We want our own four-axis SCARA robot arm. Our customers build small assembly cells and keep asking for one that lifts a proper gripper and doesn't trail hoses. Plan on 800 a year. It must reach 550 mm, carry 5 kg including the gripper and have 320 mm of vertical stroke. Working ranges are ±155° at the shoulder, ±145° at the elbow and ±360° at the tool. Top speeds are 450°/s, 720°/s, 2 m/s and 2,400°/s, in the order shoulder, elbow, lift, tool. It should repeat within ±0.02 mm, and I'd like the usual 25-300-25 mm pick cycle done in 0.3 s.

It bolts to the customers' plinths, which have a 170 mm square head with four M10 on a 120 mm square. Connectors may overhang at the back. The tool end has to get at least 110 mm below the mounting face, and nothing may rise more than 830 mm above it. Keep it under 28 kg, so two people can lift it in. Grippers clamp on a 20 h7 shaft end 30 mm long, and a 12 mm vacuum hose goes down through it. The drive cabinet is separate: 200 V, 1.2 kW for all four motors together. Customers need 19 signal wires, two 4 mm and two 6 mm air lines out on the arm, and nothing may hang outside between base and arm. No grease on the work. If power fails the load stays up, and someone standing there must be able to free it by hand. If an axis runs into its end at full speed and load, only small replaceable parts should suffer.

We have machining, sheet metal, painting and assembly in house. Outside we can get castings, forgings, mouldings, extrusions, grinding, heat treatment, plating, circuit boards and the usual drive components.

## Design

**What the moving mass asks for**

The worst case for the shoulder is the arm at full stretch with 5 kg on the tool. I estimate 4.12 kg m² there, including the motor's rotor seen through its gear. At 450°/s (7.85 rad/s) that is ½ × 4.12 × 7.85² = 127 J, which an end stop has to swallow. The elbow carries about 0.78 kg m² at 12.6 rad/s, so 62 J. Every kilogram at the tool axis adds 0.55² = 0.30 kg m², so the outer arm has to stay light.

Repeatability settles the gearing. A planetary gear with 3 arc minutes of play would let the tool wander 0.00087 × 550 = 0.48 mm, against ±0.02 wanted. I take strain wave reducers with built-in crossed roller bearings, which also carry the arms.

**Getting ten lines through both joints**

Nothing may hang outside, so the harness goes through the joint axes. An ordinary motor beside each axis with a belt to a hollow reducer would work, but it widens a column that has to stand on a 170 mm plinth. I put hollow frameless motors on the axes instead. From the inside out there is a fixed steel liner of 20 mm bore, 1 mm of air, the rotor shaft with its 23 mm bore, and a wave generator bored 28. The bundle packs to 16.6 mm, because its wires have no jackets and lie loose in braided sleeves. It is clamped at mid-travel, with 460 mm free to twist at the shoulder and 440 at the elbow: 155/0.46 = 337° a metre and 145/0.44 = 330°. Ten lines go through both joints; an earth wire leaves at the first arm.

The elbow motor could stay in the base and drive through a belt in the first arm. Its reducer and motor kit weigh 1.26 kg, which at 325 mm adds only 0.13 kg m², about 3 %. A long, stretchy belt competing with the harness for room is the worse bargain, so the motor sits at the elbow.

The shoulder gets a size 25 reducer, 110 mm across, and the elbow a size 20, 90 mm across. With the circular spline as output both give 51:1. The shoulder motor's 1.9 N m would make 97 N m before losses, so the reducer sets the limits: 51 N m rated, 127 peak. At the elbow 0.95 N m makes 48, and the limits are 33 and 60. Peak torque brings the stretched arm to full speed in 7.85 × 4.12/127 = 0.25 s.

The wave generators are keyed solid, so the motor housing has to centre the reducer. Its pilot, bearing seat and stator seat are turned true to each other within 0.03 mm. I estimate 0.028 mm of offset at the elbow by root sum of squares, against 0.03 allowed. If every error fell the same way it would be near 0.07. That is tight and not yet shown to hold: before release the offset has to be worked out from measured parts, and the seats' tolerances cut if it passes 0.03.

**One shaft that lifts and turns**

A separate screw beside a splined tool shaft needs a second tall column and a carriage, out where mass hurts most. I use a single 20 mm shaft, bored 14, with both screw and spline grooves and two rotating nuts. The lead is 40 mm, so 2 m/s means 3,000 rpm at the nut and 4,500 at the 200 W motor behind its 1.5:1 belt. Load and shaft weigh about 5.9 kg, or 58 N. The motor gives 0.64 × 1.5 × 2π/0.04 = 151 N before losses; I rate the axis at 130 N, with 390 peak.

The 100 W turn motor works through two belts, 18:60 and 22:80, in all 12.1:1. At 10 N m peak the second belt pulls 10/0.0382 = 262 N, of 300 allowed.

One brake isn't enough. With the screw nut held, the load would still spin the shaft down through it with 58 × 0.04/2π = 0.37 N m. So a 1.3 N m brake holds the lift motor, and a 0.5 N m brake on the countershaft holds 0.5 × 80/22 = 1.8 N m at the spline. A button on the arm releases both, fed with 24 V from the cabinet only while the drives are off and the pendant asks for it. A power cut would leave that button dead, so a 24 V battery of 1.2 Ah in the cabinet then feeds it, without the pendant. Both brakes draw 0.3 + 0.25 = 0.55 A, which makes 1.2/0.55 = 2.2 hours on paper; I count on one. The cabinet has to keep the battery charged and warn when it is weak. Whoever presses the button has to support the load. A hand below could be crushed, so the cabinet has to short the lift and turn motors' windings whenever the drives are off, through contacts that close without power. Those aren't in the model yet, and how slowly the load then sinks has to be worked out.

**Castings and plates**

Base, first arm and second-arm frame are hollow and carry the reducers' seats. At 800 a year I have them sand cast in A356, heat treated to T6, then milled. Sand cores make the closed boxes that a die's steel cores couldn't leave. Each core needs ways out: lid openings in the first arm, the foot, top and rear in the base.

The base is a 136 mm column with a 16 mm wall. Its motor hangs from a ledge 210 mm up and ends 117.5 mm above the floor, leaving room for the harness loop. At peak torque each floor bolt sees 127/(4 × 0.085) = 374 N sideways.

The first arm is 38 mm deep over the column and 72 under the elbow, where the harness turns up. The elbow reducer is sunk into it, which keeps the second arm low. The frame is an open tub that three bolted plates close against twist: both motor plates and the screw nut's plate. I reckon on at most 670 N of shear per M6 screw against 1,350 N of grip, to be confirmed by test. Over it goes a moulded ABS cover, 3 mm thick, drawn straight up.

Motor housings, end caps and encoder covers are turned from 6061. Rotor shafts are 42CrMo4, hardened and ground where seals run. Most flat plates are laser-cut S235, with bored seats where a brake must be centred. Large pulleys are turned from toothed 6061 bar, each with a steel flange staked on under its belt, because all the shafts stand upright. Bought are reducers, motors, encoders, brakes, the ball screw spline, belts, small pulleys, bearings and seals.

**When an arm runs past its end**

At the shoulder a cast lug on the base meets a TPU buffer at 156°. A steel stop carries the buffer and bends at 13 to 14 kN, before the lug breaks. The elbow is harder. Its buffer touches at 148.2°, and only 3.8° later the frame's belly hits the first arm's flank. In that space the buffer absorbs about 10 J, not 62. A faster run has to be braked by the drive.

**Putting it together**

Each hollow motor is built on the bench, then its reducer goes on. In the second arm, the screw nut's plate stays loose until the shaft has run through both nuts and lined them up; then it is tightened. The lift and turn motors come in forward of their places, take their belts between the pulley flanges and are drawn back. The made-up harness is threaded plug by plug. For service the connector plate pulls out 50 mm to reach the encoder cells, and the cover lifts and tilts to reach the panel's plugs.

**Check against the brief**

- Reach: met, 325 + 225 = 550 mm.
- Stroke and ranges: met. The stroke ends 4 mm short of each buffer, and the arm stops touch at 156° and 148.2°. How many swings the harness bears at 337° a metre has to be tested. With the arm folded behind the base, the controller has to keep the tool clear of the plugs there.
- Payload: met on lift force, 58 N against 130 rated; the tilting load on nuts and reducer bearings is still to be tested.
- Speeds: to be tested. The elbow motor must turn at 6,120 rpm, and its torque there on 200 V needs proving.
- Repeatability: to be tested.
- Pick cycle: missed. I estimate 0.39 s against 0.3, limited by the reducers' peak torque. Would the buyer accept that, or rather a wider, heavier arm with larger reducers? Whether that one stays under 28 kg must be checked before asking.
- Tool end: met, 129 mm below the mounting face.
- Height: met, 750 mm with the lift against the buffer that ends its upward travel.
- Plinth: met, the foot is 152 × 150 mm with the 120 mm hole square.
- Mass: met, 25 kg.
- Gripper shaft and hose: met for the shaft, 20 h7 over 30 mm, bored 14 for the 12 mm hose. The hose's way to the shaft's top is still to be drawn: it has to bend within the 80 mm left under the height limit. The joints have no room for it and it mustn't hang between base and arm, so it has to start on the arm, say at a vacuum ejector fed by an air line.
- Supply: met, 600 + 300 + 200 + 100 = 1,200 W.
- Signals and air, nothing outside: met. All four air lines end in M5 ports on the arm; one has a fitting, for 6 mm tube like its line, since one for 4 mm wouldn't take that tube, and the customer adds the others.
- No grease on the work: not met yet. Both reducers have lip seals and O-rings, but the greased tool shaft has no bellows. It runs bare over the work, so a bellows or a wiper under the spline nut has to be added, then tested.
- Load held without power: met, by both brakes: 1.3 N m against 0.37/1.5 = 0.25 at the lift motor, and 1.8 against 0.37 at the spline.
- Hand release: not shown yet. The arm has the button and its wires, but the cabinet is still to be designed; in a full power cut its battery has to give the brakes their 0.55 A for an hour, without the pendant. While the cabinet is live, the drives must be off and the pendant must ask for it. How slowly the freed load sinks is still open.
- Run-in at full speed: to be tried at the shoulder and the lift; missed at the elbow. Above roughly 40 % speed with full load, the drive has to brake it, or arm and reducer are damaged. The elbow needs a replaceable stop for all 62 J, with belly or flank cut back for its travel; force and travel have to be worked out, and may cost the castings stiffness.

**Still to do**

The model that follows has no larger reducers, no new end stop at the elbow, no bellows or wiper on the tool shaft and no vacuum hose; these points and the tests above hold up its release.

1. Put the cycle to the buyer, since larger reducers would change all three castings.
2. Work out how slowly the freed load sinks, then try the release with the mains off and 5 kg on the tool.
3. Redraw the elbow's end and run it in at full speed.
4. Add the tool shaft's bellows or wiper, and draw the vacuum hose's way.

design.py (build123d, millimetres) builds the pieces and their assembly, and ends with product, the parts list, where each made piece names the folder of its shop programs. Its other words: bodies: what moves as one, the first standing still; joins: how the copies of a body hold; joints: a tree, each at 0 in the pose drawn; stops: copies that meet at the end of a range; couples: gears, screws, belts and cables; cables: drawn only; order: each copy with the way it comes from, and how far; show: about six seconds of the product at work; stands: false if it is held, hung or bolted down; mounted: what a wall, door or bench holds; in_place: wound, tied or threaded where it sits; yearly: how many are made in a year; spec: the ratings, loads, sizes and flows of such a product; turn: leaves its place by turning; drives: what moves each axis; tools: tool points with their payload; unit: two parts of one bought reducer or screw; tolerances: datums, sizes and fits that matter, by piece. Part 1 of 5:

FILE: design.py
"""Four-axis SCARA robot: 550 mm reach, 320 mm stroke, 5 kg, with the harness through both joints."""

import math
from collections import namedtuple
from functools import cache
from itertools import accumulate

from build123d import *


def polar(radius, angle, centre=(0, 0)):
    return centre[0] + radius * math.cos(math.radians(angle)), centre[1] + radius * math.sin(math.radians(angle))


def ring(radius, count, start=0, centre=(0, 0)):
    return [polar(radius, start + 360 * k / count, centre) for k in range(count)]


def grid(x, y, centre=(0, 0)):
    return [(centre[0] + i * x / 2, centre[1] + j * y / 2) for i, j in ((-1, -1), (1, -1), (1, 1), (-1, 1))]


def both_sides(*points):
    return [(x, side * y) for x, y in points for side in (-1, 1)]


def moved(points, x, y=0):
    return [(px + x, py + y) for px, py in points]


# ---- Axes and pose
FIRST_LENGTH, SECOND_LENGTH, STROKE = 325, 225, 320
SHOULDER_POSE, ELBOW_POSE, LIFT_POSE = -12, 148, 175
SHOULDER_RANGE, ELBOW_RANGE, TURN_RANGE = 155, 145, 360
SHOULDER_STOP, ELBOW_STOP, OVERTRAVEL = 156, 148.2, 4  # where the buffers touch
BASE_TOP, ARM_TOP, FRAME_TOP = 260, 308, 352  # above the floor; each arm's own heights count from its top

# ---- Threads, fits and sand casting; castings are heat treated to T6 before they are milled
PITCH = {3: 0.5, 4: 0.7, 5: 0.8, 6: 1, 8: 1.25}
CLEAR = {3: 3.4, 4: 4.5, 5: 5.5, 6: 6.6, 8: 9, 10: 11}
SUNK = {3: 6.75, 4: 9, 8: 18}  # countersinks for ISO 10642
FINE_D, FINE_PITCH = 10, 0.75  # bulkhead thread of button and air inlets
EASY, SLIP, BOND, CLOSE = 0.1, 0.04, 0.06, 0.01  # play on the diameter
TURNED_TRUE, GROUND_TRUE = 0.03, 0.01  # position of seats that are turned or ground in one holding
PLUG_GRIP = 0.05  # a plug's housing is so much tighter than its socket
LEAD_IN, EDGE_BREAK, FINE_BREAK = 0.5, 0.5, 0.3  # cut edges that a hand meets are broken, and more finely round the lids
STOCK, DRAFT, BLEND = 2.5, 1.5, 3
SLOPE = math.tan(math.radians(DRAFT))

# ---- Hollow drives of shoulder and elbow; z runs from the motor's seat toward the reducer
Joint = namedtuple("Joint", "size stack outer inner length ring cup brim_bore outer_circle inner_circle screw brim_seal spline_seal")
SHOULDER = Joint(25, 36, 110, 85, 34, 23, 63, 85, 102, 77, 4, 90, 67)
ELBOW = Joint(20, 18, 90, 70, 29, 19.5, 50, 69, 84, 62, 3, 74, 53)
GEAR_RATIO, OUTER_SCREWS, INNER_SCREWS = 51, 12, 16  # 50:1 gears with the circular spline as output
DECK, ARM_FLOOR, PILOT = 12, 12, 3
BRIM, BRIM_PILOT, REDUCER_ROOM = 4, 2.5, 2  # the motor's housing centres the reducer by its brim; the casting round it stays clear
CORD, GROOVE_WIDTH, GROOVE_DEPTH = 1.5, 2.1, 1.15
GENERATOR_BORE, GENERATOR_WIDTH, GENERATOR_SET = 28, 11, 2
KEY_WIDTH, KEY_LENGTH, KEY_SUNK = 3, 8, 1.3
SHAFT_BORE, JOURNAL, ROTOR_SEAT, SHAFT_COLLAR = 23, 30, 32, 34
JOURNAL_SEAT, JOURNAL_END, GENERATOR_SEAT = JOURNAL + 0.01, 8, GENERATOR_BORE - CLOSE
CIRCLIP_GROOVE, CIRCLIP_THICK = 26.6, 1.5  # DIN 471
MOTOR_BEARING, MOTOR_BEARING_WIDTH, FRONT_BEARING_Z = 42, 7, -9
FRONT_SEAT, REAR_SEAT = MOTOR_BEARING - CLOSE, MOTOR_BEARING + CLOSE  # the front ring is tight in the housing, the rear one slides on its spring
INPUT_SEAL, OUTPUT_SEAL, SEAL_WIDTH, SEAL_SEAT, SEAL_SHOULDER = 40, 38, 5, 5.6, 2
STATOR_D, AIR_GAP_D, STATOR_Z, WINDING, WINDING_D, WINDING_ROOM_D = 70, 43, -17, 5, 63, 68  # the end turns stand 2.5 to 3 clear of earthed metal
HOUSING_D, HOUSING_TAIL = 82, 8
ELBOW_FLANGE_D, ELBOW_FLANGE, ELBOW_SPIGOT_D, ELBOW_SPIGOT, SPIGOT_SEAL_Z, SPIGOT_RING = 102, 5, 70, 11, 4.5, 67.5
ELBOW_MOTOR_HOLES = ring(46, 4, 45)
CAP_THICK, CAP_PILOT, CAP_THREAD = 9, 1.5, 7
WAVE_SPRING, REAR_SHOULDER = 2, 1.2  # the spring holds the shaft forward against the wave generator's thrust; the rear bearing stands so far out of its cap
REAR_BEARING_Z = REAR_SHOULDER - MOTOR_BEARING_WIDTH  # from the housing's end
CAP_SPIGOT_D, CAP_SPIGOT = STATOR_D + CLOSE, 4.5  # tight in the stator's bore, which keeps the rear bearing on the axis
CAP_CIRCLE, CAP_NOTCH, CAP_NOTCH_FLOOR = 38, 6, -4  # two screws in notches hold the cap against the spring while the encoder cover is off
CAP_HOLES, CAP_NOTCH_HOLES = ring(CAP_CIRCLE, 4, 45), ring(CAP_CIRCLE, 2)
LINER_D, LINER_WALL, LINER_SEAT, LINER_BOND, LINER_PLAY = 21, 0.5, 10, 0.05, 0.3
LINER_BORE, MOUTH_LIP, MOUTH_R = LINER_D - 2 * LINER_WALL, 2.5, 2  # a rounded lip covers each end of a liner
ENCODER_ROOM_D, ENCODER_ROOM, ENCODER_COVER_D, ENCODER_COVER_FLANGE, COVER_THREAD = 67, 10, 70, 4, 6
ENCODER_COVER_DEEP = ENCODER_ROOM + LINER_SEAT + MOUTH_LIP
HEAD_THICK, ENCODER_RING_D, ENCODER_BORE, ENCODER_RING, ENCODER_GAP = 3, 48, 27, 5, 0.5
HEAD_HOLES = ring(28.5, 3, 80)
LEAD_CIRCLE, LEAD_ANGLE, LEAD_HOLE, SOCKET_HOLE, GROMMET_D, GROMMET_RIM = 29.5, -100, 6, 7, 8, 1.2
LEAD_AT, ENCODER_SOCKET_AT = polar(LEAD_CIRCLE, LEAD_ANGLE), polar(LEAD_CIRCLE, -25)
MOTOR_SOCKET, MOTOR_SOCKET_FLANGE, MOTOR_SOCKET_SPAN, MOTOR_PLUG = (9, 9, 5), 1.5, 17, (11, 11, 10)
MOTOR_SOCKET_HOLES = ring(MOTOR_SOCKET_SPAN / 2, 2, LEAD_ANGLE + 90, LEAD_AT)
BUSH_FLANGE_D, BUSH_FLATS, BUSH_BORE, BUSH_SPIGOT = 55, 42, OUTPUT_SEAL - 2 * SEAL_SHOULDER, 5
BUSH_HOLES = both_sides((0, 23.5))
CLAMP_BORE, CLAMP_SPAN, CLAMP_FOOT, CLAMP_RISE, CLAMP_WIDTH = 16, 32, 5, 21, 10  # the bundle packs to 16.6
COLLAR_SPAN = 44
COLLAR_HOLES = ring(COLLAR_SPAN / 2, 2)


def housing_end(joint):
    return STATOR_Z - joint.stack - HOUSING_TAIL


def reducer_end(joint):
    return DECK + joint.length


def liner_length(joint):
    return reducer_end(joint) + ARM_FLOOR - 1 - (housing_end(joint) - CAP_THICK - ENCODER_ROOM - LINER_SEAT)


def outer_holes(joint):
    return ring(joint.outer_circle / 2, OUTER_SCREWS)


def inner_holes(joint, x=0):
    return ring(joint.inner_circle / 2, INNER_SCREWS, 180 / INNER_SCREWS, (x, 0))


# ---- Base
FOOT, FOOT_THICK, FOOT_CORNER, PAD_TOP, PAD_FROM, PAD_CORNER = 150, 23, 7, 20, 46.5, 13.5
FOOT_END = FOOT / 2 + 1  # at the parting, from which the foot's ends fall away
PAD_FILLET = 3  # left by the ball mill
FOOT_HOLES = grid(120, 120)  # for M10 with ISO 7089 washers
FOOT_DOWELS, FOOT_DOWEL_D = [(-42, -66), (42, 66)], 6
FOOT_DOWEL_SUNK = 8  # the countersink at the foot's full thickness; it breaks the edge on the drafted face below
COLUMN_D, TOP_FLANGE_D, TOP_FLANGE = 136, 149.5, 16  # the flange goes between 150 mm jaws
STOP_CIRCLE = 68.5  # headless M8 studs, which pass the arm's round end, narrow the range
SPARE_STOPS = [polar(STOP_CIRCLE, side * a) for a in (60, 90, 120) for side in (-1, 1)]
BOX_END, BOX_WIDTH, BOX_BOTTOM, BOX_TOP, BOX_CORNER = 114, 90, 21, 227, 8
COLUMN_BORE, BOX_WALL, BOX_RIM, BOX_MOUTH = 104, 10, 10, 66
LEDGE_Z, LEDGE_THICK, LEDGE_BORE, BASE_PILOT, BASE_RELIEF = 210, 14, 88, 10, SHOULDER.outer + REDUCER_ROOM
BOTTOM_PLATE_D, BOTTOM_PLATE, BOTTOM_RECESS = 138, 6, 6.5
BOTTOM_HOLES = ring(60, 4, 45)
REDUCER_THREAD, STOP_THREAD, BOTTOM_THREAD, REAR_THREAD, EARTH_THREAD = 11.2, 14, 11.5, 6, 8.3
BASE_EARTH_AT, EARTH_NOTCH, EARTH_NOTCH_Z = (59, 0), 14, 13.5  # over the bottom plate

# ---- Connector plate, seen from behind: x across, y above the floor
PLATE_THICK = 3
PLATE_HOLES = [(side * 38.5, z) for z in (30, 124, 219) for side in (-1, 1)]
MAIN_SOCKET_AT, MAIN_FLANGE, MAIN_BODY, MAIN_PROUD, MAIN_DEEP = (-10, 192), (62, 42), (42, 26), 7, 20
MAIN_HOLES, MAIN_GRIP = grid(53, 33, MAIN_SOCKET_AT), 3
RIM_RELIEFS, RIM_RELIEF = [at for at in MAIN_HOLES if abs(at[0]) > BOX_MOUTH / 2], 1.5  # room for the tips of two screws
USER_INLET_AT = (0, 72)
EARTH_STUDS = {"supply": (26, 88), "base": (26, 58), "first arm": (-26, 58), "second arm": (-26, 88)}  # one for each wire
OUTER_STUD_AT, STUD_D, STUD, LOCK_NUT = (0, 104), 4, 12, 5  # for the user's earth wire
AIR_INLETS = [(15 * (1.5 - k), 44) for k in range(4)]
COLLAR_POSTS, COLLAR_SPACER, SPACER_STUD = moved(COLLAR_HOLES, *USER_INLET_AT), 55, 5
HOLDER_AT, HOLDER_SIZE, CELL_SPACING = (0, 113), (58, 32), 15.4
HOLDER_HOLES = [(HOLDER_AT[0] + x, HOLDER_AT[1]) for x in (-15, 15)]
BOARD_THICK, BOARD_HOLE, BOARD_CORNER, STANDOFF_D, STANDOFF = 1.6, 3.2, 2, 4.2, 22
BATTERY_BOARD_AT, BATTERY_BOARD, BATTERY_BOARD_HOLES = (0, 151), (62, 38), grid(54, 30)
BATTERY_PLUGS = {"controller": (-8, 11), "bus": (-8, 0), "encoder": (-11, -11), "cells": (13, 8)}

# ---- First arm
ARM_END_R, ARM_WAIST, ARM_EDGE, ARM_PARTING = 64, 59.5, 2.5, -6
ARM_DEEP, ELBOW_DEEP, RAMP_FROM, RAMP_TO = 38, 72, 135, 240
ARM_WALL, ARM_SIDE_WALL, ARM_BOTTOM_WALL, RIB, RIB_Y, RIB_FROM, RIB_TO = 8, 12, 8, 6, 26, 96, 225
LID_D, LID_THICK, LID_GAP, LID_MOUTH = 99, 2.5, 0.5, 85
LID_HOLES = ring(45.5, 3, 60)
HUB_D, ELBOW_POCKET_D, ELBOW_SEAT, ELBOW_BLOCK = 107, 94, -22, 66
SHOULDER_SEAT = LEDGE_Z + reducer_end(SHOULDER) - ARM_TOP
ELBOW_LID_D, ELBOW_LID_LONG = 103, 30
ELBOW_LID_HOLES = [polar(46.8, a, (x, 0)) for x, a in ((0, 50), (0, -50), (-ELBOW_LID_LONG, 130), (-ELBOW_LID_LONG, -130))]
CLAMP_X, GUIDE_X, GUIDE_RISE = 25.5, FIRST_LENGTH - 44, 22
CONDUIT_D, CONDUIT_WALL, CONDUIT_FROM, CONDUIT_TO = 20, 1, LID_MOUTH / 2 - 3, GUIDE_X + 9  # the harness twists inside it
HIGH_RUN, LOW_RUN = SHOULDER_SEAT + ARM_FLOOR + CLAMP_RISE, ELBOW_SEAT - ARM_FLOOR - GUIDE_RISE
CONDUIT_KNEES, CONDUIT_BEND = [(RAMP_FROM + 6, HIGH_RUN), (RAMP_TO + 26, LOW_RUN)], 80
SHOULDER_FLOOR_HOLES = both_sides((CLAMP_X, CLAMP_SPAN / 2)) + BUSH_HOLES
ELBOW_FLOOR_HOLES = both_sides((GUIDE_X, CLAMP_SPAN / 2)) + moved(BUSH_HOLES, FIRST_LENGTH)
CLAMP_THREAD, ARM_EARTH_AT = 6.5, (-28, 0)

# ---- End stops: a lug cast on base and frame meets a polyurethane buffer, which a steel stop holds on the first arm
# At full speed and load the shoulder brings 127 J: its buffer is crushed and its stop bends at 13 kN, which spares castings and reducer.
# The elbow has 3.8 degrees before the frame meets the arm: its buffer takes 10 J there, and the drive's limits must brake a faster run
Lug = namedtuple("Lug", "inner outer angle high")  # radii, half angle, height
Buffer = namedtuple("Buffer", "inner outer angle high thick strap")  # as for a lug; the thickness of its two pads, and where a strap joins them
BASE_LUG, FRAME_LUG, LUG_CORNER, LUG_STOCK = Lug(57, 74, 8.5, 8.5), Lug(44, 92, 15, 6.5), 1, 1.5
STOP_BUFFER = Buffer(BASE_LUG.inner, BASE_LUG.outer, 180 - SHOULDER_STOP - BASE_LUG.angle, 8, 12, 67)
ELBOW_BUFFER = Buffer(56, 90, 180 - ELBOW_STOP - FRAME_LUG.angle, 6, 8, 79)
STRAP_WIDTH, STRAP, BUFFER_DRAFT, STOP_CORNER, STOP_SEAT, SEAT_MARGIN = 8, 2, 0.5, 5, 0.5, 1
STOP_BAR, STOP_BOSS_D, SHOULDER_STOP_HOLES, SHOULDER_STOP_THREAD = 22, 18, both_sides((RIB_FROM, RIB_Y)), 19
ELBOW_STOP_END, ELBOW_STOP_HOLES, ELBOW_STOP_THREAD, ELBOW_STOP_BOSS = 102, [(ELBOW_BUFFER.strap + x, 0) for x in (-12, 12)], 16, 23

# ---- Second arm's frame
REAR_R, NOSE_X, NOSE_R, SEAM = 68, 237, 51.5, -12
FLANK = math.degrees(math.asin((REAR_R - NOSE_R) / NOSE_X))
FRAME_BOTTOM, FRAME_FLOOR, FRAME_WALL, LIP_INSET = -36, -30, 7.6, 3.3
NECK_D, NECK_BOTTOM, NECK_CORNER, NECK_RELIEF_D, DECK_D = 98, -41, 3, 104, 106
BRIM_Z = ARM_TOP + ELBOW_SEAT + ELBOW.length - FRAME_TOP
DECK_Z = BRIM_Z + DECK
BELLY_BOTTOM, BELLY_REAR_R, BELLY_NOSE_R, BELLY_WALL = -62, 20, 46, 4.5
NOSE_BOSS_D, NOSE_BOSS_BOTTOM, SPLINE_SEAT = 72, -81, -63
POST_D, POST_TIE, COUNTER_PAD_Z, FRAME_RIM, HUB_WELL_D, HUB_WELL_Z = 17, 20, -33, 2, 29, -37
DECK_THREAD, SPLINE_THREAD, POST_THREAD, DECK_RECESS_D = 8.3, 11.2, 13.5, 107
POST_SCREW = 6  # the three plates close the tub against twist: each screw grips with 1350 N, and hard moves shear it with 670 at most
COVER_SCREW_X, COVER_SCREW_Z = (30, 163), -6

# ---- Cover: rear centre, rear radius, nose centre and nose radius of each crease
COVER_WALL, SKIRT_TOP, SIDE_FOOT = 3, 15, 21
SIDE_RING, CHAMFER_RING, TOP_RING = (0, 63, 237, 50.5), (1, 60.5, 239, 45), (6, 51, 230, 39.5)
COVER_TOP, CROWN_FROM, CROWN_R, CROWN_ANGLE, CHAMFER_HIGH = 88, 50, 450, 13, 11
FUNNEL_D, FUNNEL_DEEP, QUILL_HOLE_D, COVER_BLEND = 69, 7, 46, 6
COVER_CORNER, CREASE_CORNER = COVER_WALL / 2, COVER_WALL  # inside radii under the panel's plinth and behind the chamfer
GUARD_Z, GUARD_WALL = 41, 2  # the lip under the funnel keeps fingers from the belts

# ---- User panel
PANEL_SEAT, PANEL_THICK, PANEL_RING = 87, 4, (3, 59, 238, 47)
PANEL_CORNERS = [(36, -57, 17), (36, -12, 9), (-26, -12, 15), (-32, 21, 12), (-52, 21, 6)]  # x, y, radius
PANEL_HOLES = [(-35, -39), (-33, 2), (31.5, -25.5), (31.5, -43.5)]
PORT_CIRCLE, PORT_FIRST, PORT_STEP, PORT_FACE_D, PORT_WAIST, PORT_FACE, PORT_RIB, PORT_RIB_WIDTH = 44.5, 167.5, 17, 10.5, 6, 0.4, 4, 10
PORTS = [polar(PORT_CIRCLE, PORT_FIRST + PORT_STEP * k) for k in range(4)]
PORT_TUBES, PORT_AIM, FITTING_AIM = (6, 4, 6, 4), (58, 47, 59, 13), 128
ELBOW_DROP, ELBOW_REACH = 9.5, 13
USER_SOCKET_AT, BUTTON_AT = (7, -34), (-20.5, -39)
USER_FLANGE, USER_FLANGE_THICK, USER_PITCH, USER_BODY_D, USER_DEEP, USER_SHELL_D = 35, 2.5, 28, 24, 14, 29
USER_HOLE, BUTTON_HOLE = USER_BODY_D + 0.5, FINE_D + 0.2
INSERT_D, INSERT = 4, 5
USER_PLUG, PLUG_SUNK = (16, 6, 10), 4  # flat, so that it passes the liners
PANEL_EARTH_AT = polar(16.5, 158, USER_SOCKET_AT)  # under the connector's flange
TAG_THICK, TAG_REACH, TAG_BARREL_D, TAG_BARREL = 0.8, {3: 5.3, 4: 6.3}, 3.2, 6  # ring terminals

# ---- Ball screw spline; a nut's z runs from its flange seat toward its pulley
QUILL_D, QUILL_BORE, QUILL_LEAD, TOOL_END = 20, 14, 40, 30
NUT_BODY_D, NUT_FLANGE_D, NUT_FLANGE, NUT_RING_D, NUT_RING_END = 48, 64, 6, 36, 18
SPLINE_NUT, SPLINE_NUT_BODY, SCREW_NUT, SCREW_NUT_BODY, SCREW_SEAT = 59, 25, 45, 21, 7
NUT_HOLES, NUT_RING_HOLES = ring(28, 6, 30), ring(14, 6)
COLLAR_D, COLLAR, COLLAR_SLIT, COLLAR_SCREW_Y, COLLAR_SEAT_X, COLLAR_NOTCH = 40, 12, 1.5, 14.5, 5, 8
QUILL_GROOVE_D, QUILL_CLIP_D, QUILL_CLIP = 19, 23.5, 1.2  # DIN 471 behind each collar, at its mean width
QUILL_BUFFER_D, QUILL_BUFFER_BORE, QUILL_BUFFER = 34, 22, 10
TOP_BEARING_D, TOP_BEARING, QUILL_BUSH_D, QUILL_BUSH, QUILL_BUSH_FLANGE = 42, 12, 16, 8, (21, 1)
QUILL_SLEEVE_D, QUILL_BEAD_D, QUILL_BEAD, QUILL_RELIEF_D = 16.1, 16.5, 1.5, 16.8  # the bush's bead springs into a relief at the foot of its bore
SCREW_NUT_TOP = SCREW_SEAT + SCREW_NUT - NUT_RING_END
SPLINE_NUT_BOTTOM = SPLINE_SEAT - SPLINE_NUT + NUT_RING_END
UPPER_COLLAR_Z = SCREW_NUT_TOP + QUILL_BUFFER + OVERTRAVEL + LIFT_POSE
LOWER_COLLAR_Z = SPLINE_NUT_BOTTOM - QUILL_BUFFER - OVERTRAVEL - (STROKE - LIFT_POSE)
QUILL_TOP = UPPER_COLLAR_Z + COLLAR + QUILL_CLIP + TOP_BEARING
QUILL_END = LOWER_COLLAR_Z - COLLAR - QUILL_CLIP - TOOL_END

# ---- Belt drives
Tooth = namedtuple("Tooth", "name pitch line depth root tip back")  # pitch line over the tips; the groove's depth, root and tip radii; belt's back
HTD_5M, GT_3M = Tooth("HTD 5M", 5, 0.57, 2.16, 1.65, 0.48, 1.7), Tooth("3GT", 3, 0.38, 1.14, 1, 0.25, 1.25)
Stage = namedtuple("Stage", "tooth small large length width z spigot flange")  # teeth, teeth; belt's length, width and lower edge; bore and outside of the large pulley's flange
LIFT_STAGE = Stage(HTD_5M, 20, 30, 430, 9, -26, 40, 51)
FIRST_STAGE = Stage(GT_3M, 18, 60, 216, 9, -12.5, 48, 60.5)  # 6.3 teeth in mesh; 96 N at peak torque, 180 N allowed
SECOND_STAGE = Stage(GT_3M, 22, 80, 276, 15, -50.5, 70, 79)  # 7.2 teeth in mesh; 262 N at peak torque, 300 N allowed
FLANGE, FLARE, SPIGOT_WALL, STAKE, TOOTH_SPARE = 0.8, 12, 2, 0.6, 1.5  # the shafts stand upright, so each large pulley has a flange under its belt
BELT_ROOM, RIM, RIM_HIGH, PULLEY_HUB, HUB_WALL = 0.75, 1, 2, 7, 5


def tip_radius(tooth, count):
    return round(tooth.pitch * count / math.tau - tooth.line, 2)


def centres(stage):
    straight = stage.length - stage.tooth.pitch * (stage.small + stage.large) / 2
    step, apart = stage.tooth.pitch * (stage.large - stage.small) / math.tau, straight / 2
    for _ in range(20):
        slant = math.asin(step / apart)
        apart = (straight / 2 - step * slant) / math.cos(slant)
    return round(apart, 1)


def belt_zone(stage):
    return stage.z - BELT_ROOM, stage.z + stage.width + BELT_ROOM


LIFT_MOTOR_X = SECOND_LENGTH - centres(LIFT_STAGE)
COUNTER_X = SECOND_LENGTH - centres(SECOND_STAGE)
TURN_MOTOR_X = COUNTER_X - centres(FIRST_STAGE)
Servo = namedtuple("Servo", "square length spigot_d spigot circle shaft_d shaft")
LIFT_SERVO, TURN_SERVO = Servo(60, 66, 50, 2.5, 70, 11, 44), Servo(40, 66, 30, 2.5, 46, 8, 25)
SERVO_FLANGE, SERVO_CAP, SHAFT_FLAT, FLAT_ANGLES = 6, 16, 1, (0, 90)
LIFT_PLATE, LIFT_PLATE_SIZE, LIFT_RECESS, SLOT_PLAY = 10, (58, 108), 3, 3
LIFT_PLATE_HOLES, LIFT_EARTH_HOLES = grid(38, 78), [(-4, -37), (4, -48)]
DOWEL_D, DOWEL, DOWEL_PRESS_D, JACK_SCREW = 4, 16, 3.98, 10  # two jack screws in the lift plate bear on dowels in the frame, against the belt's pull
LIFT_DOWELS = both_sides((JACK_SCREW + DOWEL_D / 2 - LIFT_PLATE_SIZE[0] / 2, 49))
LIFT_BRAKE_D, TURN_BRAKE_D, BRAKE, BRAKE_GRIP, BRAKE_THREAD = 56, 44, 14.5, 12.3, 4.5
BRAKE_SEAT, BRAKE_SPIGOT, SPIGOT_PLAY = 22, 2, 0.02  # a spigot centres each brake in its plate
TURN_PLATE, TURN_PLATE_SIZE = 4, (40, 100)
TURN_PLATE_HOLES, BRAKE_LEAD_AT = grid(22, 88), (4, 30)
COUNTER_D, COUNTER_END_D, COUNTER_MIDDLE_D, COUNTER_BEARING_D, COUNTER_BEARING = 12, 10, 15, 28, 8
COUNTER_LOWER_Z, COUNTER_UPPER_Z, COUNTER_PULLEY_Z, COUNTER_HUB_TOP, COUNTER_TOP = -30.5, -14.5, -4, 12, 32
COUNTER_BOSS_D, COUNTER_LIP_D, COUNTER_HOUSING, COUNTER_SEAT, END_PLAY = 33, 25, 28, COUNTER_BEARING_D + 0.01, 0.1
COUNTER_CLIP_D, COUNTER_CLIP, COUNTER_GROOVE = 29.4, 1.2, 1.3  # DIN 472
COUNTER_FLANGE, COUNTER_FLANGE_X, COUNTER_FLANGE_SIZE, COUNTER_CORNER = 5.5, -7, (33, 90), 6
COUNTER_BED = (COUNTER_FLANGE_SIZE[0] + SLOT_PLAY + 1, COUNTER_FLANGE_SIZE[1] + 2, COUNTER_CORNER + 0.5)
COUNTER_HOLES, BRIDGE_POSTS = grid(21, 80, (COUNTER_FLANGE_X, 0)), both_sides((COUNTER_FLANGE_X, 39))  # the tension screws lie open from above
COUNTER_KEY, COUNTER_KEY_SUNK, COUNTER_KEYWAY, COUNTER_THREAD = 12, 1.8, COUNTER_END_D / 2 + 1.4, 8.2  # DIN 6885, 3 x 3
COUNTER_KEYS_Z = (SECOND_STAGE.z + SECOND_STAGE.width / 2, (COUNTER_PULLEY_Z + COUNTER_HUB_TOP) / 2)
COUNTER_SET_SCREW_Z = COUNTER_HUB_TOP - 4.5
BRIDGE, BRIDGE_SIZE, BRIDGE_CORNER, BRIDGE_EAR, BRIDGE_SPACER = 4, (TURN_BRAKE_D + 2, 74), 10, 13, 45  # the corners pass the nut plate's screws
SPACER_D, SPACER_SEAT, SPACER_SPIGOT, SPACER_THREAD, SPACER_SUNK = 9, 6, 2.5, 10.5, 0.25  # the spacers' spigots locate the bridge on the countershaft's housing
BRIDGE_Z = COUNTER_PAD_Z + COUNTER_FLANGE + BRIDGE_SPACER
JUNCTION_AT, JUNCTION_BOARD, JUNCTION_HOLES = (1, 0), (40, 72), grid(22, 64, (-1, 0))
JUNCTION_PLUGS = {"bus": (-5, 22), "elbow": (-8, 11), "lift": (-8, 0), "turn": (-8, -11), "lift brake": (12, -17), "turn brake": (12, -6), "button": (12, 9)}
NUT_PLATE, NUT_RECESS_D, NUT_PLATE_HOLES = 15, NUT_FLANGE_D + 2, [*both_sides((-33, 42)), (50.5, 0)]
NUT_PLATE_HOLE = POST_SCREW + 1  # the plate floats until the quill has brought its nut in line with the other


# ---------------------------------------------------------------- Sketches and cutters that many pieces share

UP = (Align.CENTER, Align.CENTER, Align.MIN)
DOWN = (Align.CENTER, Align.CENTER, Align.MAX)
ROUND = "round"


def chamfered(corners):
    """The corners (r, z) of a half section; a third number chamfers that corner."""
    points = []
    for k, (r, z, *size) in enumerate(corners):
        for other in (corners[k - 1], corners[(k + 1) % len(corners)]) if size else ():
            part = size[0] / math.dist((r, z), other[:2])
            points.append((r + (other[0] - r) * part, z + (other[1] - z) * part))
        points += [] if size else [(r, z)]
    return points


def half_section(corners):
    """A corner that ends in ROUND is rounded instead."""
    with BuildSketch(Plane.XZ) as section:
        with BuildLine():
            Polyline(*chamfered([corner[:2] if ROUND in corner else corner for corner in corners]), close=True)
        make_face()
        for r, z, radius, _ in (corner for corner in corners if ROUND in corner):
            fillet(corner_near(section, r, z), radius)
    return section.sketch


def turned(corners):
    with BuildPart() as piece:
        revolve(half_section(corners), Axis.Z)
    return piece.part


def band(inner_d, outer_d, low, high, edge=None):
    """Corners of a plain ring's half section."""
    size = (edge,) if edge else ()
    inner = size if inner_d else ()
    return [(inner_d / 2, low, *inner), (outer_d / 2, low, *size), (outer_d / 2, high, *size), (inner_d / 2, high, *inner)]


def oval(x0, r0, x1, r1, z=0):
    """Two circles on the x axis and the tangents between them."""
    angle = 90 - math.degrees(math.asin((r0 - r1) / (x1 - x0)))
    a, b, c, d = polar(r0, angle, (x0, 0)), polar(r0, -angle, (x0, 0)), polar(r1, -angle, (x1, 0)), polar(r1, angle, (x1, 0))
    with BuildSketch(Plane.XY.offset(z)) as outline:
        with BuildLine():
            ThreePointArc(a, (x0 - r0, 0), b)
            Line(b, c)
            ThreePointArc(c, (x1 + r1, 0), d)
            Line(d, a)
        make_face()
    return outline.sketch


def at_height(points, z, down=False):
    """Places on a level face; down: the face looks down."""
    return [Location((x, y, z), (180 * down, 0, 0)) for x, y in points]


def drill_depth(size, depth):
    return depth + 2 * PITCH[size]


@cache
def blind_hole(d, depth, drill, drilled):
    """A tapped or reamed hole below z = 0, with the drill's run-out and point."""
    with BuildPart() as hole:
        revolve(half_section([(0, 0), (d / 2, 0), (d / 2, -depth), (drill / 2, -depth), (drill / 2, -drilled), (0, -drilled - 0.18 * drill)]), Axis.Z)
    return hole.part


def tapped(size, depth):
    return blind_hole(size, depth, size - PITCH[size], drill_depth(size, depth))


def level_face(builder, z):
    return builder.faces().filter_by(lambda f: abs(f.center().Z - z) < 0.01)[0]


def corner_near(sketch, x, y):
    return sketch.vertices().sort_by_distance((x, y, 0))[0]


def wedge(angle, back, reach):
    """Corners of a wedge along x; each flank runs so far behind a ray from the joint's axis."""
    angle = math.radians(angle)
    return [(back / math.sin(angle), 0), *both_sides((reach, (reach * math.sin(angle) - back) / math.cos(angle)))]


def lug_outline(lug, grow=0):
    with BuildSketch() as outline:
        Polygon(*wedge(lug.angle, -grow, 2 * lug.outer), align=None)
        Circle(lug.outer + grow, mode=Mode.INTERSECT)
        Circle(lug.inner - grow, mode=Mode.SUBTRACT)
        fillet(outline.vertices().filter_by(lambda v: abs(v.Y) > 0.1), LUG_CORNER + grow)
    return outline.sketch


def stop_outline(buffer, end, bar=None):
    """A stop along x: a wedge between the buffer's pads, with a cross bar at its end if the screws stand beside it."""
    tip = polar(buffer.thick, buffer.angle - 90, polar(buffer.inner, buffer.angle))[0]
    with BuildSketch() as outline:
        Polygon(*wedge(buffer.angle, buffer.thick, end), align=None)
        split(bisect_by=Plane.YZ.offset(tip))
        if bar:
            with Locations((end, 0)):
                Rectangle(*bar)
        fillet(outline.vertices().filter_by(lambda v: v.X > buffer.outer), STOP_CORNER)
        fillet(outline.vertices().filter_by(lambda v: v.X < tip + 0.1), LUG_CORNER)
    return outline.sketch


def shoulder_stop_outline():
    return stop_outline(STOP_BUFFER, RIB_FROM, (STOP_BAR, 2 * RIB_Y + STOP_BAR))


def elbow_stop_outline():
    return stop_outline(ELBOW_BUFFER, ELBOW_STOP_END)


# ---------------------------------------------------------------- Base: sand cast, parted at y = 0


def drafted_bar(x0, x1, z0, z1, width):
    """A block along y whose four long faces fall away from the parting."""
    with BuildPart() as bar:
        for y in (-width / 2, 0, width / 2):
            with BuildSketch(Plane.XZ.offset(y)), Locations(((x0 + x1) / 2, (z0 + z1) / 2)):
                Rectangle(x1 - x0 - 2 * SLOPE * abs(y), z1 - z0 - 2 * SLOPE * abs(y))
        loft(ruled=True)
    return bar.part


def drafted_outline(x0, x1, width, corner):
    """The section of such a block, with its corners rounded."""
    fall, side = SLOPE * width / 2, width / 2
    with BuildSketch() as outline:
        Polygon((x0, 0), (x0 + fall, -side), (x1 - fall, -side), (x1, 0), (x1 - fall, side), (x0 + fall, side), align=None)
        fillet(outline.vertices().filter_by(lambda v: abs(v.Y) > 1), corner)
    return outline.sketch


def edge_break(outline):
    """What a chamfer takes off the outer edge of a face at z = 0, whose metal lies above."""
    with BuildPart() as chip:
        for grow, taper, mode in ((2 * EDGE_BREAK, 0, Mode.ADD), (-EDGE_BREAK, -45, Mode.SUBTRACT)):
            with BuildSketch():
                add(outline)
                offset(amount=grow, kind=Kind.INTERSECTION)
            extrude(amount=2 * EDGE_BREAK, taper=taper, mode=mode)
    return chip.part


def foot_outline():
    return drafted_outline(-FOOT_END, FOOT_END, FOOT, FOOT_CORNER)


def rim_outline():
    """The rear box's end; x is the height above the floor."""
    return drafted_outline(BOX_BOTTOM, BOX_TOP, BOX_WIDTH, BOX_CORNER)


def on_column(at):
    return at.X > 30 and at.Z > FOOT_THICK + 12 and abs(math.hypot(at.X, at.Y) - COLUMN_D / 2) < 0.5


@cache
def base_outside():
    box = drafted_bar(0, BOX_END + STOCK + 1, BOX_BOTTOM, BOX_TOP, BOX_WIDTH)
    column, flange, under = COLUMN_D / 2, TOP_FLANGE_D / 2, BASE_TOP - TOP_FLANGE
    with BuildPart() as base:
        add(drafted_bar(-FOOT_END, FOOT_END, -STOCK - 1.5, FOOT_THICK + 1, FOOT))
        fillet(base.edges().filter_by(Axis.Z).filter_by(lambda e: abs(e.center().Y) > 1), FOOT_CORNER)
        add(box.fillet(BOX_CORNER, box.edges().filter_by(Axis.X).filter_by(lambda e: abs(e.center().Y) > 1)))
        with BuildSketch(Plane.XZ) as section:
            add(Plane.XZ.to_local_coords(half_section([
                (0, 10), (column + 3, 10), (column + 3, FOOT_THICK + 1.5), (column, FOOT_THICK + 7), (column, under - 12), (flange, under),
                (flange, BASE_TOP - 1.5), (flange - 3.5, BASE_TOP + STOCK - 0.5), (0, BASE_TOP + STOCK + 2)]).face()))
            fillet([corner_near(section, column, FOOT_THICK + 7), corner_near(section, column, under - 12), corner_near(section, flange, under)], 6)
        revolve(axis=Axis.Z)
        fillet(base.edges().filter_by(lambda e: on_column(e.center()) and (abs(abs(e.center().Y) - BOX_WIDTH / 2) < 0.1 or BOX_TOP - 12 < e.center().Z < BOX_TOP + 1)), BLEND)
        # Block of the stop lug
        block = drafted_bar(SHOULDER.outer / 2 - 2 * STOCK, flange + 1, BASE_TOP - 3, BASE_TOP + BASE_LUG.high + STOCK, 2 * (polar(BASE_LUG.outer, BASE_LUG.angle)[1] + STOCK))
        add(block & turned(band(0, TOP_FLANGE_D, under, 2 * BASE_TOP)))
    return base.part


@cache
def base_room():
    """What the core leaves hollow, out through foot, top flange and rear"""
    bore, ledge, seat = COLUMN_BORE / 2, LEDGE_BORE / 2, SHOULDER.outer / 2 - STOCK
    under, low = LEDGE_Z - LEDGE_THICK, BOX_BOTTOM + BOX_WALL + 1
    with BuildPart() as room:
        with BuildSketch(Plane.XZ) as section:
            Polygon((0, -35), (bore, -35), (bore, under), (ledge, under), (ledge, LEDGE_Z + STOCK), (seat, LEDGE_Z + STOCK), (seat, BASE_TOP + 35), (0, BASE_TOP + 35), align=None)
            fillet([corner_near(section, bore, under), corner_near(section, seat, LEDGE_Z + STOCK)], 4)
        revolve(axis=Axis.Z)
        with BuildSketch(Plane.XZ) as side:
            Polygon((30, low), (BOX_END - BOX_RIM, low), (BOX_END - BOX_RIM, BOX_TOP - BOX_WALL - 1), (COLUMN_D / 2, BOX_TOP - BOX_WALL - 1),
                    (COLUMN_D / 2, under - 1), (30, under - 10), align=None)
            fillet(side.vertices(), 4)
        extrude(amount=BOX_WIDTH / 2 - BOX_WALL, both=True)
        with BuildSketch(Plane.YZ.offset(BOX_END - BOX_RIM - 5)), Locations((0, (BOX_BOTTOM + BOX_TOP) / 2)):
            RectangleRounded(BOX_MOUTH, BOX_TOP - BOX_BOTTOM - 26, 4)
        extrude(amount=BOX_RIM + 40)
    return room.part


def earth_notch():
    with BuildSketch() as notch, Locations((BASE_EARTH_AT[0] - EARTH_NOTCH / 2, BASE_EARTH_AT[1])):
        SlotCenterToCenter(EARTH_NOTCH, EARTH_NOTCH)
    return notch.sketch


def dowel_mouths():
    """Their countersinks stand square to the drafted face, so the tool passes the top flange."""
    return [Location((x, y, FOOT_THICK), (-math.copysign(DRAFT, y), 0, 0)) for x, y in FOOT_DOWELS]


def make_base():
    with BuildPart() as base:
        add(base_outside())
        add(base_room(), mode=Mode.SUBTRACT)
        split(bisect_by=Plane.XY, keep=Keep.TOP)
        split(bisect_by=Plane.XY.offset(BASE_TOP), keep=Keep.BOTTOM)
        extrude(Pos(0, 0, BASE_TOP) * lug_outline(BASE_LUG), BASE_LUG.high)
        split(bisect_by=Plane.YZ.offset(BOX_END), keep=Keep.BOTTOM)
        # Broken edges of foot, rear rim and lug
        add([edge_break(foot_outline()), Plane((BOX_END, 0, 0), (0, 0, 1), (-1, 0, 0)) * edge_break(rim_outline())], mode=Mode.SUBTRACT)
        chamfer(base.faces().sort_by(Axis.Z)[-1].edges(), EDGE_BREAK)
        # Bolt pads, floor holes and dowel holes
        with BuildSketch(Plane.XY.offset(PAD_TOP)), GridLocations(2 * PAD_FROM + 60, 2 * PAD_FROM + 60, 2, 2):
            RectangleRounded(60, 60, PAD_CORNER)
        pads = extrude(amount=10, mode=Mode.PRIVATE)
        add(pads.fillet(PAD_FILLET, pads.edges().group_by(Axis.Z)[0]), mode=Mode.SUBTRACT)
        chamfer(base.edges().filter_by(lambda e: abs(e.center().Z - PAD_TOP) < 0.01 and max(abs(e.center().X), abs(e.center().Y)) > FOOT / 2 - FOOT_CORNER), EDGE_BREAK)
        with Locations(*at_height(FOOT_HOLES, PAD_TOP)):
            CounterSinkHole(CLEAR[10] / 2, CLEAR[10] / 2 + EDGE_BREAK, PAD_TOP + 1, 90)
        with Locations(*FOOT_DOWELS):
            Cylinder(FOOT_DOWEL_D / 2, FOOT_THICK + 4, align=UP, mode=Mode.SUBTRACT)
        with Locations(*dowel_mouths()):
            Cone(0, FOOT_DOWEL_SUNK / 2, FOOT_DOWEL_SUNK / 2, align=DOWN, mode=Mode.SUBTRACT)
        # Seat of motor and reducer
        revolve(half_section([(0, LEDGE_Z), (SHOULDER.outer / 2, LEDGE_Z), (SHOULDER.outer / 2, LEDGE_Z + BASE_PILOT), (BASE_RELIEF / 2, LEDGE_Z + BASE_PILOT),
                              (BASE_RELIEF / 2, BASE_TOP - LEAD_IN), (BASE_RELIEF / 2 + LEAD_IN, BASE_TOP), (0, BASE_TOP)]), Axis.Z, mode=Mode.SUBTRACT)
        with Locations(*at_height(outer_holes(SHOULDER), LEDGE_Z)):
            add(tapped(4, REDUCER_THREAD), mode=Mode.SUBTRACT)
        with Locations(*at_height(SPARE_STOPS, BASE_TOP)):
            add(tapped(8, STOP_THREAD), mode=Mode.SUBTRACT)
        # Recess of the bottom plate and screws of both plates
        Cylinder(BOTTOM_PLATE_D / 2 + LID_GAP, BOTTOM_RECESS, align=UP, mode=Mode.SUBTRACT)
        with Locations(*at_height(BOTTOM_HOLES, BOTTOM_RECESS, down=True)):
            add(tapped(4, BOTTOM_THREAD), mode=Mode.SUBTRACT)
        extrude(earth_notch(), EARTH_NOTCH_Z, mode=Mode.SUBTRACT)
        with Locations(*at_height([BASE_EARTH_AT], EARTH_NOTCH_Z, down=True)):
            add(tapped(4, EARTH_THREAD), mode=Mode.SUBTRACT)
        with Locations(Plane.YZ.offset(BOX_END)), Locations(*PLATE_HOLES):
            add(tapped(3, REAR_THREAD), mode=Mode.SUBTRACT)
        with Locations(Plane.YZ.offset(BOX_END)), Locations(*RIM_RELIEFS):
            add(turned([(0, 0), (CLEAR[3] / 2, 0), (CLEAR[3] / 2, -RIM_RELIEF), (0, -RIM_RELIEF - 0.18 * CLEAR[3])]), mode=Mode.SUBTRACT)
    return base.part


# ---------------------------------------------------------------- First arm: cored sand casting, parted under its top edge


def arm_outline(inset, z):
    """Round ends and slightly hollow flanks."""
    sag, half = ARM_END_R - ARM_WAIST, FIRST_LENGTH / 2
    angle = 90 - 2 * math.degrees(math.atan(sag / half))
    r, waist = ARM_END_R - inset, ARM_WAIST - inset
    x, y = polar(r, angle)
    with BuildSketch(Plane.XY.offset(z)) as outline:
        with BuildLine():
            ThreePointArc((x, y), (-r, 0), (x, -y))
            ThreePointArc((x, -y), (half, -waist), (FIRST_LENGTH - x, -y))
            ThreePointArc((FIRST_LENGTH - x, -y), (FIRST_LENGTH + r, 0), (FIRST_LENGTH - x, y))
            ThreePointArc((FIRST_LENGTH - x, y), (half, waist), (x, y))
        make_face()
    return outline.sketch


def arm_side(corners, bends):
    """A side view of the arm with its bends rounded, as wide as the arm."""
    with BuildPart() as side:
        with BuildSketch(Plane.XZ) as view:
            Polygon(*corners, align=None)
            for k, radius in bends.items():
                fillet(corner_near(view, *corners[k]), radius)
        extrude(amount=ARM_END_R + 5, both=True)
    return side.part


SHOULDER_STOP_AT, ELBOW_STOP_AT = Location((0, 0, -ARM_DEEP - STOP_SEAT), (180, 0, 0)), Location((FIRST_LENGTH, 0, STOP_SEAT), (0, 0, 180))
ELBOW_STOP_TAPS = [(FIRST_LENGTH - x, y) for x, y in ELBOW_STOP_HOLES]


def stop_seats(low, high, taper=0):
    """The pads under both stops; heights count from their milled faces."""
    with BuildPart() as seats:
        for place, outline in ((SHOULDER_STOP_AT, shoulder_stop_outline()), (ELBOW_STOP_AT, elbow_stop_outline())):
            with BuildSketch(Plane(place).offset(low)):
                add(outline)
                offset(amount=SEAT_MARGIN - low * math.tan(math.radians(taper)))
            extrude(amount=high - low, taper=taper)
    return seats.part

@cache
def first_arm_outside():
    start, end = -ARM_END_R - 5, FIRST_LENGTH + ARM_END_R + 5
    with BuildPart() as arm:
        loft([arm_outline(-2 * SLOPE * ARM_PARTING, 0), arm_outline(0, ARM_PARTING), arm_outline(SLOPE * (ELBOW_DEEP + 10), ARM_PARTING - ELBOW_DEEP - 10)], ruled=True)
        add(arm_side([(start, 5), (start, -ARM_DEEP), (RAMP_FROM, -ARM_DEEP), (RAMP_TO, -ELBOW_DEEP), (end, -ELBOW_DEEP), (end, 5)], {2: 160, 3: 30}), mode=Mode.INTERSECT)
        under = arm.faces().filter_by(lambda f: f.normal_at().Z < -0.9)
        fillet([e for e in under.edges() if abs(e.center().Y) > 30 or not 0 < e.center().X < FIRST_LENGTH], 4)
        fillet(arm.faces().sort_by(Axis.Z)[-1].edges(), ARM_EDGE)
        # Hub over the shoulder reducer, and the seats of the stops
        with Locations((0, 0, 1 - ARM_DEEP)):
            Cone(HUB_D / 2 - 0.6, HUB_D / 2, 1 - ARM_DEEP - SHOULDER_SEAT + PILOT + STOCK, align=DOWN)
        fillet(arm.edges().filter_by(lambda e: abs(e.center().Z + ARM_DEEP) < 0.01 and e.is_closed), BLEND)
        add([stop_seats(-1 - STOP_SEAT, 0, taper=45), stop_seats(0, LUG_STOCK)])
    return arm.part


def elbow_opening(width, z):
    with BuildSketch(Plane.XY.offset(z)) as opening, Locations((FIRST_LENGTH - ELBOW_LID_LONG / 2, 0)):
        SlotCenterToCenter(ELBOW_LID_LONG, width)
    return opening.sketch


@cache
def first_arm_room():
    """What the core leaves hollow, out through both lid openings"""
    start, end, step = -ARM_END_R - 5, FIRST_LENGTH + ARM_END_R + 5, FIRST_LENGTH - ELBOW_BLOCK
    floor, deep, roof = ARM_BOTTOM_WALL - ARM_DEEP, ARM_BOTTOM_WALL - ELBOW_DEEP, ELBOW_SEAT - ARM_FLOOR - STOCK
    with BuildPart() as room:
        extrude(arm_outline(ARM_SIDE_WALL, -ELBOW_DEEP), ELBOW_DEEP)
        add(arm_side([(start, -ARM_WALL), (start, floor), (RAMP_FROM + 1, floor), (RAMP_TO + 1, deep), (end, deep), (end, roof), (step, roof), (step, -ARM_WALL)],
                     {2: 168, 3: 22, 6: 6, 7: 6}), mode=Mode.INTERSECT)
        fillet(room.edges().filter_by(lambda e: abs(e.tangent_at(0.3).Y) < 0.999 and (abs(e.tangent_at(0.3).Z) < 0.999 or abs(e.center().X - step) < 1)), BLEND)
        # Two ribs, which begin at the bosses for the shoulder stop's screws
        with BuildSketch() as ribs:
            with Locations(*both_sides(((RIB_FROM + RIB_TO) / 2, RIB_Y))):
                SlotCenterToCenter(RIB_TO - RIB_FROM, RIB)
            with Locations(*SHOULDER_STOP_HOLES):
                Circle(STOP_BOSS_D / 2)
            fillet(ribs.vertices().filter_by(lambda v: RIB_FROM + RIB < v.X < RIB_FROM + STOP_BOSS_D and abs(abs(v.Y) - RIB_Y) > 1), 2 * BLEND)
        extrude(amount=-ELBOW_DEEP, mode=Mode.SUBTRACT)
        fillet(room.edges().filter_by(lambda e: abs(abs(e.center().Y) - RIB_Y) < STOP_BOSS_D / 2 + 1 and RIB_FROM - STOP_BOSS_D < e.center().X < RIB_TO + RIB
                                      and abs(e.tangent_at(0.5).Z) < 0.9), BLEND)
        # Boss under the roof for the elbow stop's screws
        with BuildSketch(Plane.XY.offset(-ELBOW_STOP_BOSS)), Locations(ELBOW_STOP_TAPS[0]):
            SlotCenterToCenter(2 * math.dist(*ELBOW_STOP_TAPS), STOP_BOSS_D)
        boss = extrude(amount=ELBOW_STOP_BOSS, mode=Mode.PRIVATE)
        add(boss.fillet(BLEND, boss.edges().group_by(Axis.Z)[0]), mode=Mode.SUBTRACT)
        with Locations((0, 0, SHOULDER_SEAT + ARM_FLOOR + STOCK)):
            Cone(LID_MOUTH / 2 - STOCK - 1, LID_MOUTH / 2 - STOCK + 0.7, 62, align=UP)
        extrude(elbow_opening(LID_MOUTH - 4, deep + 1), -32, taper=DRAFT)
    return room.part


def elbow_pocket():
    """The elbow reducer's pocket as cast"""
    with BuildPart() as pocket:
        with Locations((FIRST_LENGTH, 0, ELBOW_SEAT + PILOT + STOCK)):
            Cone(ELBOW_POCKET_D / 2 - STOCK - 1, ELBOW_POCKET_D / 2 - STOCK + 0.5, 30, align=UP)
    return pocket.part


def make_first_arm():
    shoulder_floor, elbow_floor, hub = SHOULDER_SEAT + ARM_FLOOR, ELBOW_SEAT - ARM_FLOOR, SHOULDER_SEAT - PILOT
    seal, bush, lid, mouth, pocket = OUTPUT_SEAL / 2, BUSH_BORE / 2, LID_D / 2 + LID_GAP, LID_MOUTH / 2, ELBOW_POCKET_D / 2
    with BuildPart() as arm:
        add(first_arm_outside())
        add([first_arm_room(), elbow_pocket()], mode=Mode.SUBTRACT)
        # Shoulder: lid recess, floor, seal bore and the reducer's pilot
        revolve(half_section([(0, 0), (lid + FINE_BREAK, 0), (lid, -FINE_BREAK), (lid, -LID_THICK), (mouth, -LID_THICK), (mouth, shoulder_floor), (bush, shoulder_floor, LEAD_IN),
                              (bush, SHOULDER_SEAT + SEAL_SEAT), (seal, SHOULDER_SEAT + SEAL_SEAT), (seal, SHOULDER_SEAT, LEAD_IN), (SHOULDER.inner / 2, SHOULDER_SEAT), (SHOULDER.inner / 2, hub, LEAD_IN),
                              (HUB_D / 2 + 1, hub), (HUB_D / 2 + 1, hub - 5), (0, hub - 5)]), Axis.Z, mode=Mode.SUBTRACT)
        chamfer(level_face(arm, hub).outer_wire().edges(), EDGE_BREAK)
        with Locations(*at_height(inner_holes(SHOULDER), shoulder_floor)):
            Cylinder(CLEAR[4] / 2, ARM_FLOOR, align=DOWN, mode=Mode.SUBTRACT)
        with Locations(*at_height(LID_HOLES, 0)):
            Cylinder(1.5, ARM_WALL + 2, align=DOWN, mode=Mode.SUBTRACT)
        with Locations(*at_height(SHOULDER_FLOOR_HOLES, shoulder_floor)):
            add(tapped(3, CLAMP_THREAD), mode=Mode.SUBTRACT)
        # Elbow: pocket, pilot, seal bore, floor and lid recess
        with BuildSketch(Plane.XZ), Locations((FIRST_LENGTH, 0)):
            Polygon(*chamfered([(0, 0), (pocket + EDGE_BREAK, 0), (pocket, -EDGE_BREAK), (pocket, ELBOW_SEAT + PILOT), (ELBOW.inner / 2, ELBOW_SEAT + PILOT, LEAD_IN),
                                (ELBOW.inner / 2, ELBOW_SEAT), (seal, ELBOW_SEAT, LEAD_IN), (seal, ELBOW_SEAT - SEAL_SEAT), (bush, ELBOW_SEAT - SEAL_SEAT),
                                (bush, elbow_floor, LEAD_IN), (seal, elbow_floor), (seal, elbow_floor - 1), (0, elbow_floor - 1)]), align=None)
        revolve(axis=Axis((FIRST_LENGTH, 0, 0), (0, 0, 1)), mode=Mode.SUBTRACT)
        extrude(elbow_opening(LID_MOUTH, elbow_floor), -ELBOW_DEEP, mode=Mode.SUBTRACT)
        extrude(elbow_opening(ELBOW_LID_D + 2 * LID_GAP, LID_THICK - ELBOW_DEEP), -ELBOW_DEEP, mode=Mode.SUBTRACT)
        extrude(elbow_opening(ELBOW_LID_D + 2 * (LID_GAP + FINE_BREAK), -ELBOW_DEEP), LID_THICK, taper=45, mode=Mode.SUBTRACT)
        with Locations(*at_height(inner_holes(ELBOW, FIRST_LENGTH), ELBOW_SEAT)):
            Cylinder(CLEAR[3] / 2, ARM_FLOOR, align=DOWN, mode=Mode.SUBTRACT)
        with Locations((FIRST_LENGTH, 0, -ELBOW_DEEP)), Locations(*ELBOW_LID_HOLES):
            Cylinder(1.5, ARM_BOTTOM_WALL + 2, align=UP, mode=Mode.SUBTRACT)
        with Locations(*at_height(ELBOW_FLOOR_HOLES, elbow_floor, down=True)):
            add(tapped(3, CLAMP_THREAD), mode=Mode.SUBTRACT)
        # Earth screw, and the seats and screws of the stops
        with Locations(*at_height([ARM_EARTH_AT], shoulder_floor)):
            add(tapped(4, EARTH_THREAD), mode=Mode.SUBTRACT)
        add(stop_seats(0, LUG_STOCK), mode=Mode.SUBTRACT)
        for place, holes, depth in ((SHOULDER_STOP_AT, SHOULDER_STOP_HOLES, SHOULDER_STOP_THREAD), (ELBOW_STOP_AT, ELBOW_STOP_HOLES, ELBOW_STOP_THREAD)):
            with Locations(place), Locations(*holes):
                add(tapped(8, depth), mode=Mode.SUBTRACT)
    return arm.part


# ---------------------------------------------------------------- End stops; z = 0 lies on the arm, and x runs from the joint's axis


def stop_plate(outline, buffer):
    """The buffer's strap lies shut in between its groove and the arm."""
    with BuildPart() as plate:
        extrude(outline, buffer.high)
        with Locations((buffer.strap, 0)):
            Box(STRAP_WIDTH, buffer.outer, STRAP, align=UP, mode=Mode.SUBTRACT)
    return plate.part


def make_shoulder_stop():
    with BuildPart() as stop:
        add(stop_plate(shoulder_stop_outline(), STOP_BUFFER))
        with Locations(*SHOULDER_STOP_HOLES):
            Hole(CLEAR[8] / 2)
    return stop.part


def make_elbow_stop():
    with BuildPart() as stop:
        add(stop_plate(elbow_stop_outline(), ELBOW_BUFFER))
        with Locations(*at_height(ELBOW_STOP_HOLES, ELBOW_BUFFER.high)):
            CounterSinkHole(CLEAR[8] / 2, SUNK[8] / 2, counter_sink_angle=90)
    return stop.part


def pad_middles(buffer):
    return both_sides(polar(buffer.thick / 2, buffer.angle - 90, polar((buffer.inner + buffer.outer) / 2, buffer.angle)))


def buffer_pads(buffer):
    """A pad on each flank of the stop, and the strap that joins them."""
    with BuildPart() as pads:
        with BuildSketch():
            for x, y in pad_middles(buffer):
                with Locations((x, y)):
                    RectangleRounded(buffer.outer - buffer.inner, buffer.thick, LUG_CORNER, rotation=math.copysign(buffer.angle, y))
        extrude(amount=buffer.high, taper=BUFFER_DRAFT)
        with Locations((buffer.strap, 0)):
            Box(STRAP_WIDTH, math.dist(*pad_middles(buffer)), STRAP, align=UP)
    return pads.part


def make_stop_buffer():
    return buffer_pads(STOP_BUFFER)


def make_elbow_buffer():
    return buffer_pads(ELBOW_BUFFER)


# ---------------------------------------------------------------- Second arm's frame: a cored sand-cast tub, parted at the seam


def tub_outline(inset, z):
    return oval(0, REAR_R - inset, NOSE_X, NOSE_R - inset, z)


def belly_outline(inset, z):
    return oval(COUNTER_X, BELLY_REAR_R - inset, SECOND_LENGTH, BELLY_NOSE_R - inset, z)


def neck_outline(grow, z):
    """The neck round the elbow reducer, with the stop lug."""
    with BuildSketch(Plane.XY.offset(z)) as outline:
        Circle(NECK_D / 2 + grow)
        add(lug_outline(FRAME_LUG, grow))
        for x, y in both_sides(polar(NECK_D / 2 + grow, FRAME_LUG.angle)):
            fillet(corner_near(outline, x, y), NECK_CORNER)
    return outline.sketch


def flank_places(inset, z):
    """Where the cover's screws stand, z pointing out of the flank."""
    return [Plane((*polar(REAR_R - inset - x * math.sin(math.radians(FLANK)), side * (90 - FLANK), (x, 0)), z), z_dir=(*polar(1, side * (90 - FLANK)), 0)).location
            for x in COVER_SCREW_X for side in (-1, 1)]


POSTS = moved(LIFT_PLATE_HOLES, LIFT_MOTOR_X) + moved(TURN_PLATE_HOLES, TURN_MOTOR_X) + moved(NUT_PLATE_HOLES, SECOND_LENGTH)
FRAME_DOWELS = moved(LIFT_DOWELS, LIFT_MOTOR_X)
COUNTER_BED_AT, LUG_BOTTOM = (COUNTER_X + COUNTER_FLANGE_X, 0), FRAME_BOTTOM - FRAME_LUG.high


@cache
def frame_room():
    """What the core leaves hollow: tub, belly and both bores; each post is tied to the wall."""
    wall, floor = FRAME_WALL, BELLY_BOTTOM + BELLY_WALL
    with BuildPart() as room:
        loft([tub_outline(wall, FRAME_RIM + 1), tub_outline(wall + SLOPE * (FRAME_RIM - FRAME_FLOOR), FRAME_FLOOR)], ruled=True)
        fillet(room.faces().sort_by(Axis.Z)[0].edges(), 2)
        with Locations((0, 0, FRAME_FLOOR - 1)):
            Cone(DECK_D / 2 + 0.5, DECK_D / 2, DECK_Z + STOCK - FRAME_FLOOR + 1, align=UP, mode=Mode.SUBTRACT)
        fillet(level_face(room, FRAME_FLOOR).inner_wires()[0].edges(), 2)
        for x, y in POSTS:
            outward = math.degrees(math.atan2(y, max(x - NOSE_X, 0)))
            with BuildSketch(Plane.XY.offset(FRAME_FLOOR - 1)), Locations(polar(POST_TIE / 2, outward, (x, y))):
                SlotCenterToCenter(POST_TIE, POST_D, rotation=outward)
            extrude(amount=FRAME_RIM - FRAME_FLOOR + 3, taper=DRAFT, mode=Mode.SUBTRACT)
        with Locations((LIFT_MOTOR_X, 0, HUB_WELL_Z)):  # for the hub of the lift motor's pulley
            well = Cone(HUB_WELL_D / 2, HUB_WELL_D / 2 + 0.3, FRAME_FLOOR - HUB_WELL_Z + 1, align=UP, mode=Mode.PRIVATE)
        add(well.fillet(2, well.faces().sort_by(Axis.Z)[0].edges()))
        belly = loft([belly_outline(BELLY_WALL - 0.1, FRAME_FLOOR + 2), belly_outline(BELLY_WALL + SLOPE * (FRAME_FLOOR - floor), floor)], ruled=True, mode=Mode.PRIVATE)
        add(belly.fillet(2, belly.faces().sort_by(Axis.Z)[0].edges()))
        for x, high, low, d in ((0, DECK_Z + STOCK + 1, NECK_BOTTOM - 20, ELBOW_SPIGOT_D), (SECOND_LENGTH, floor + 1, NOSE_BOSS_BOTTOM - 20, NUT_BODY_D)):
            with Locations((x, 0, low)):
                Cone(d / 2 - STOCK - SLOPE * (high - low) + 0.5, d / 2 - STOCK + 0.5, high - low, align=UP)
    return room.part
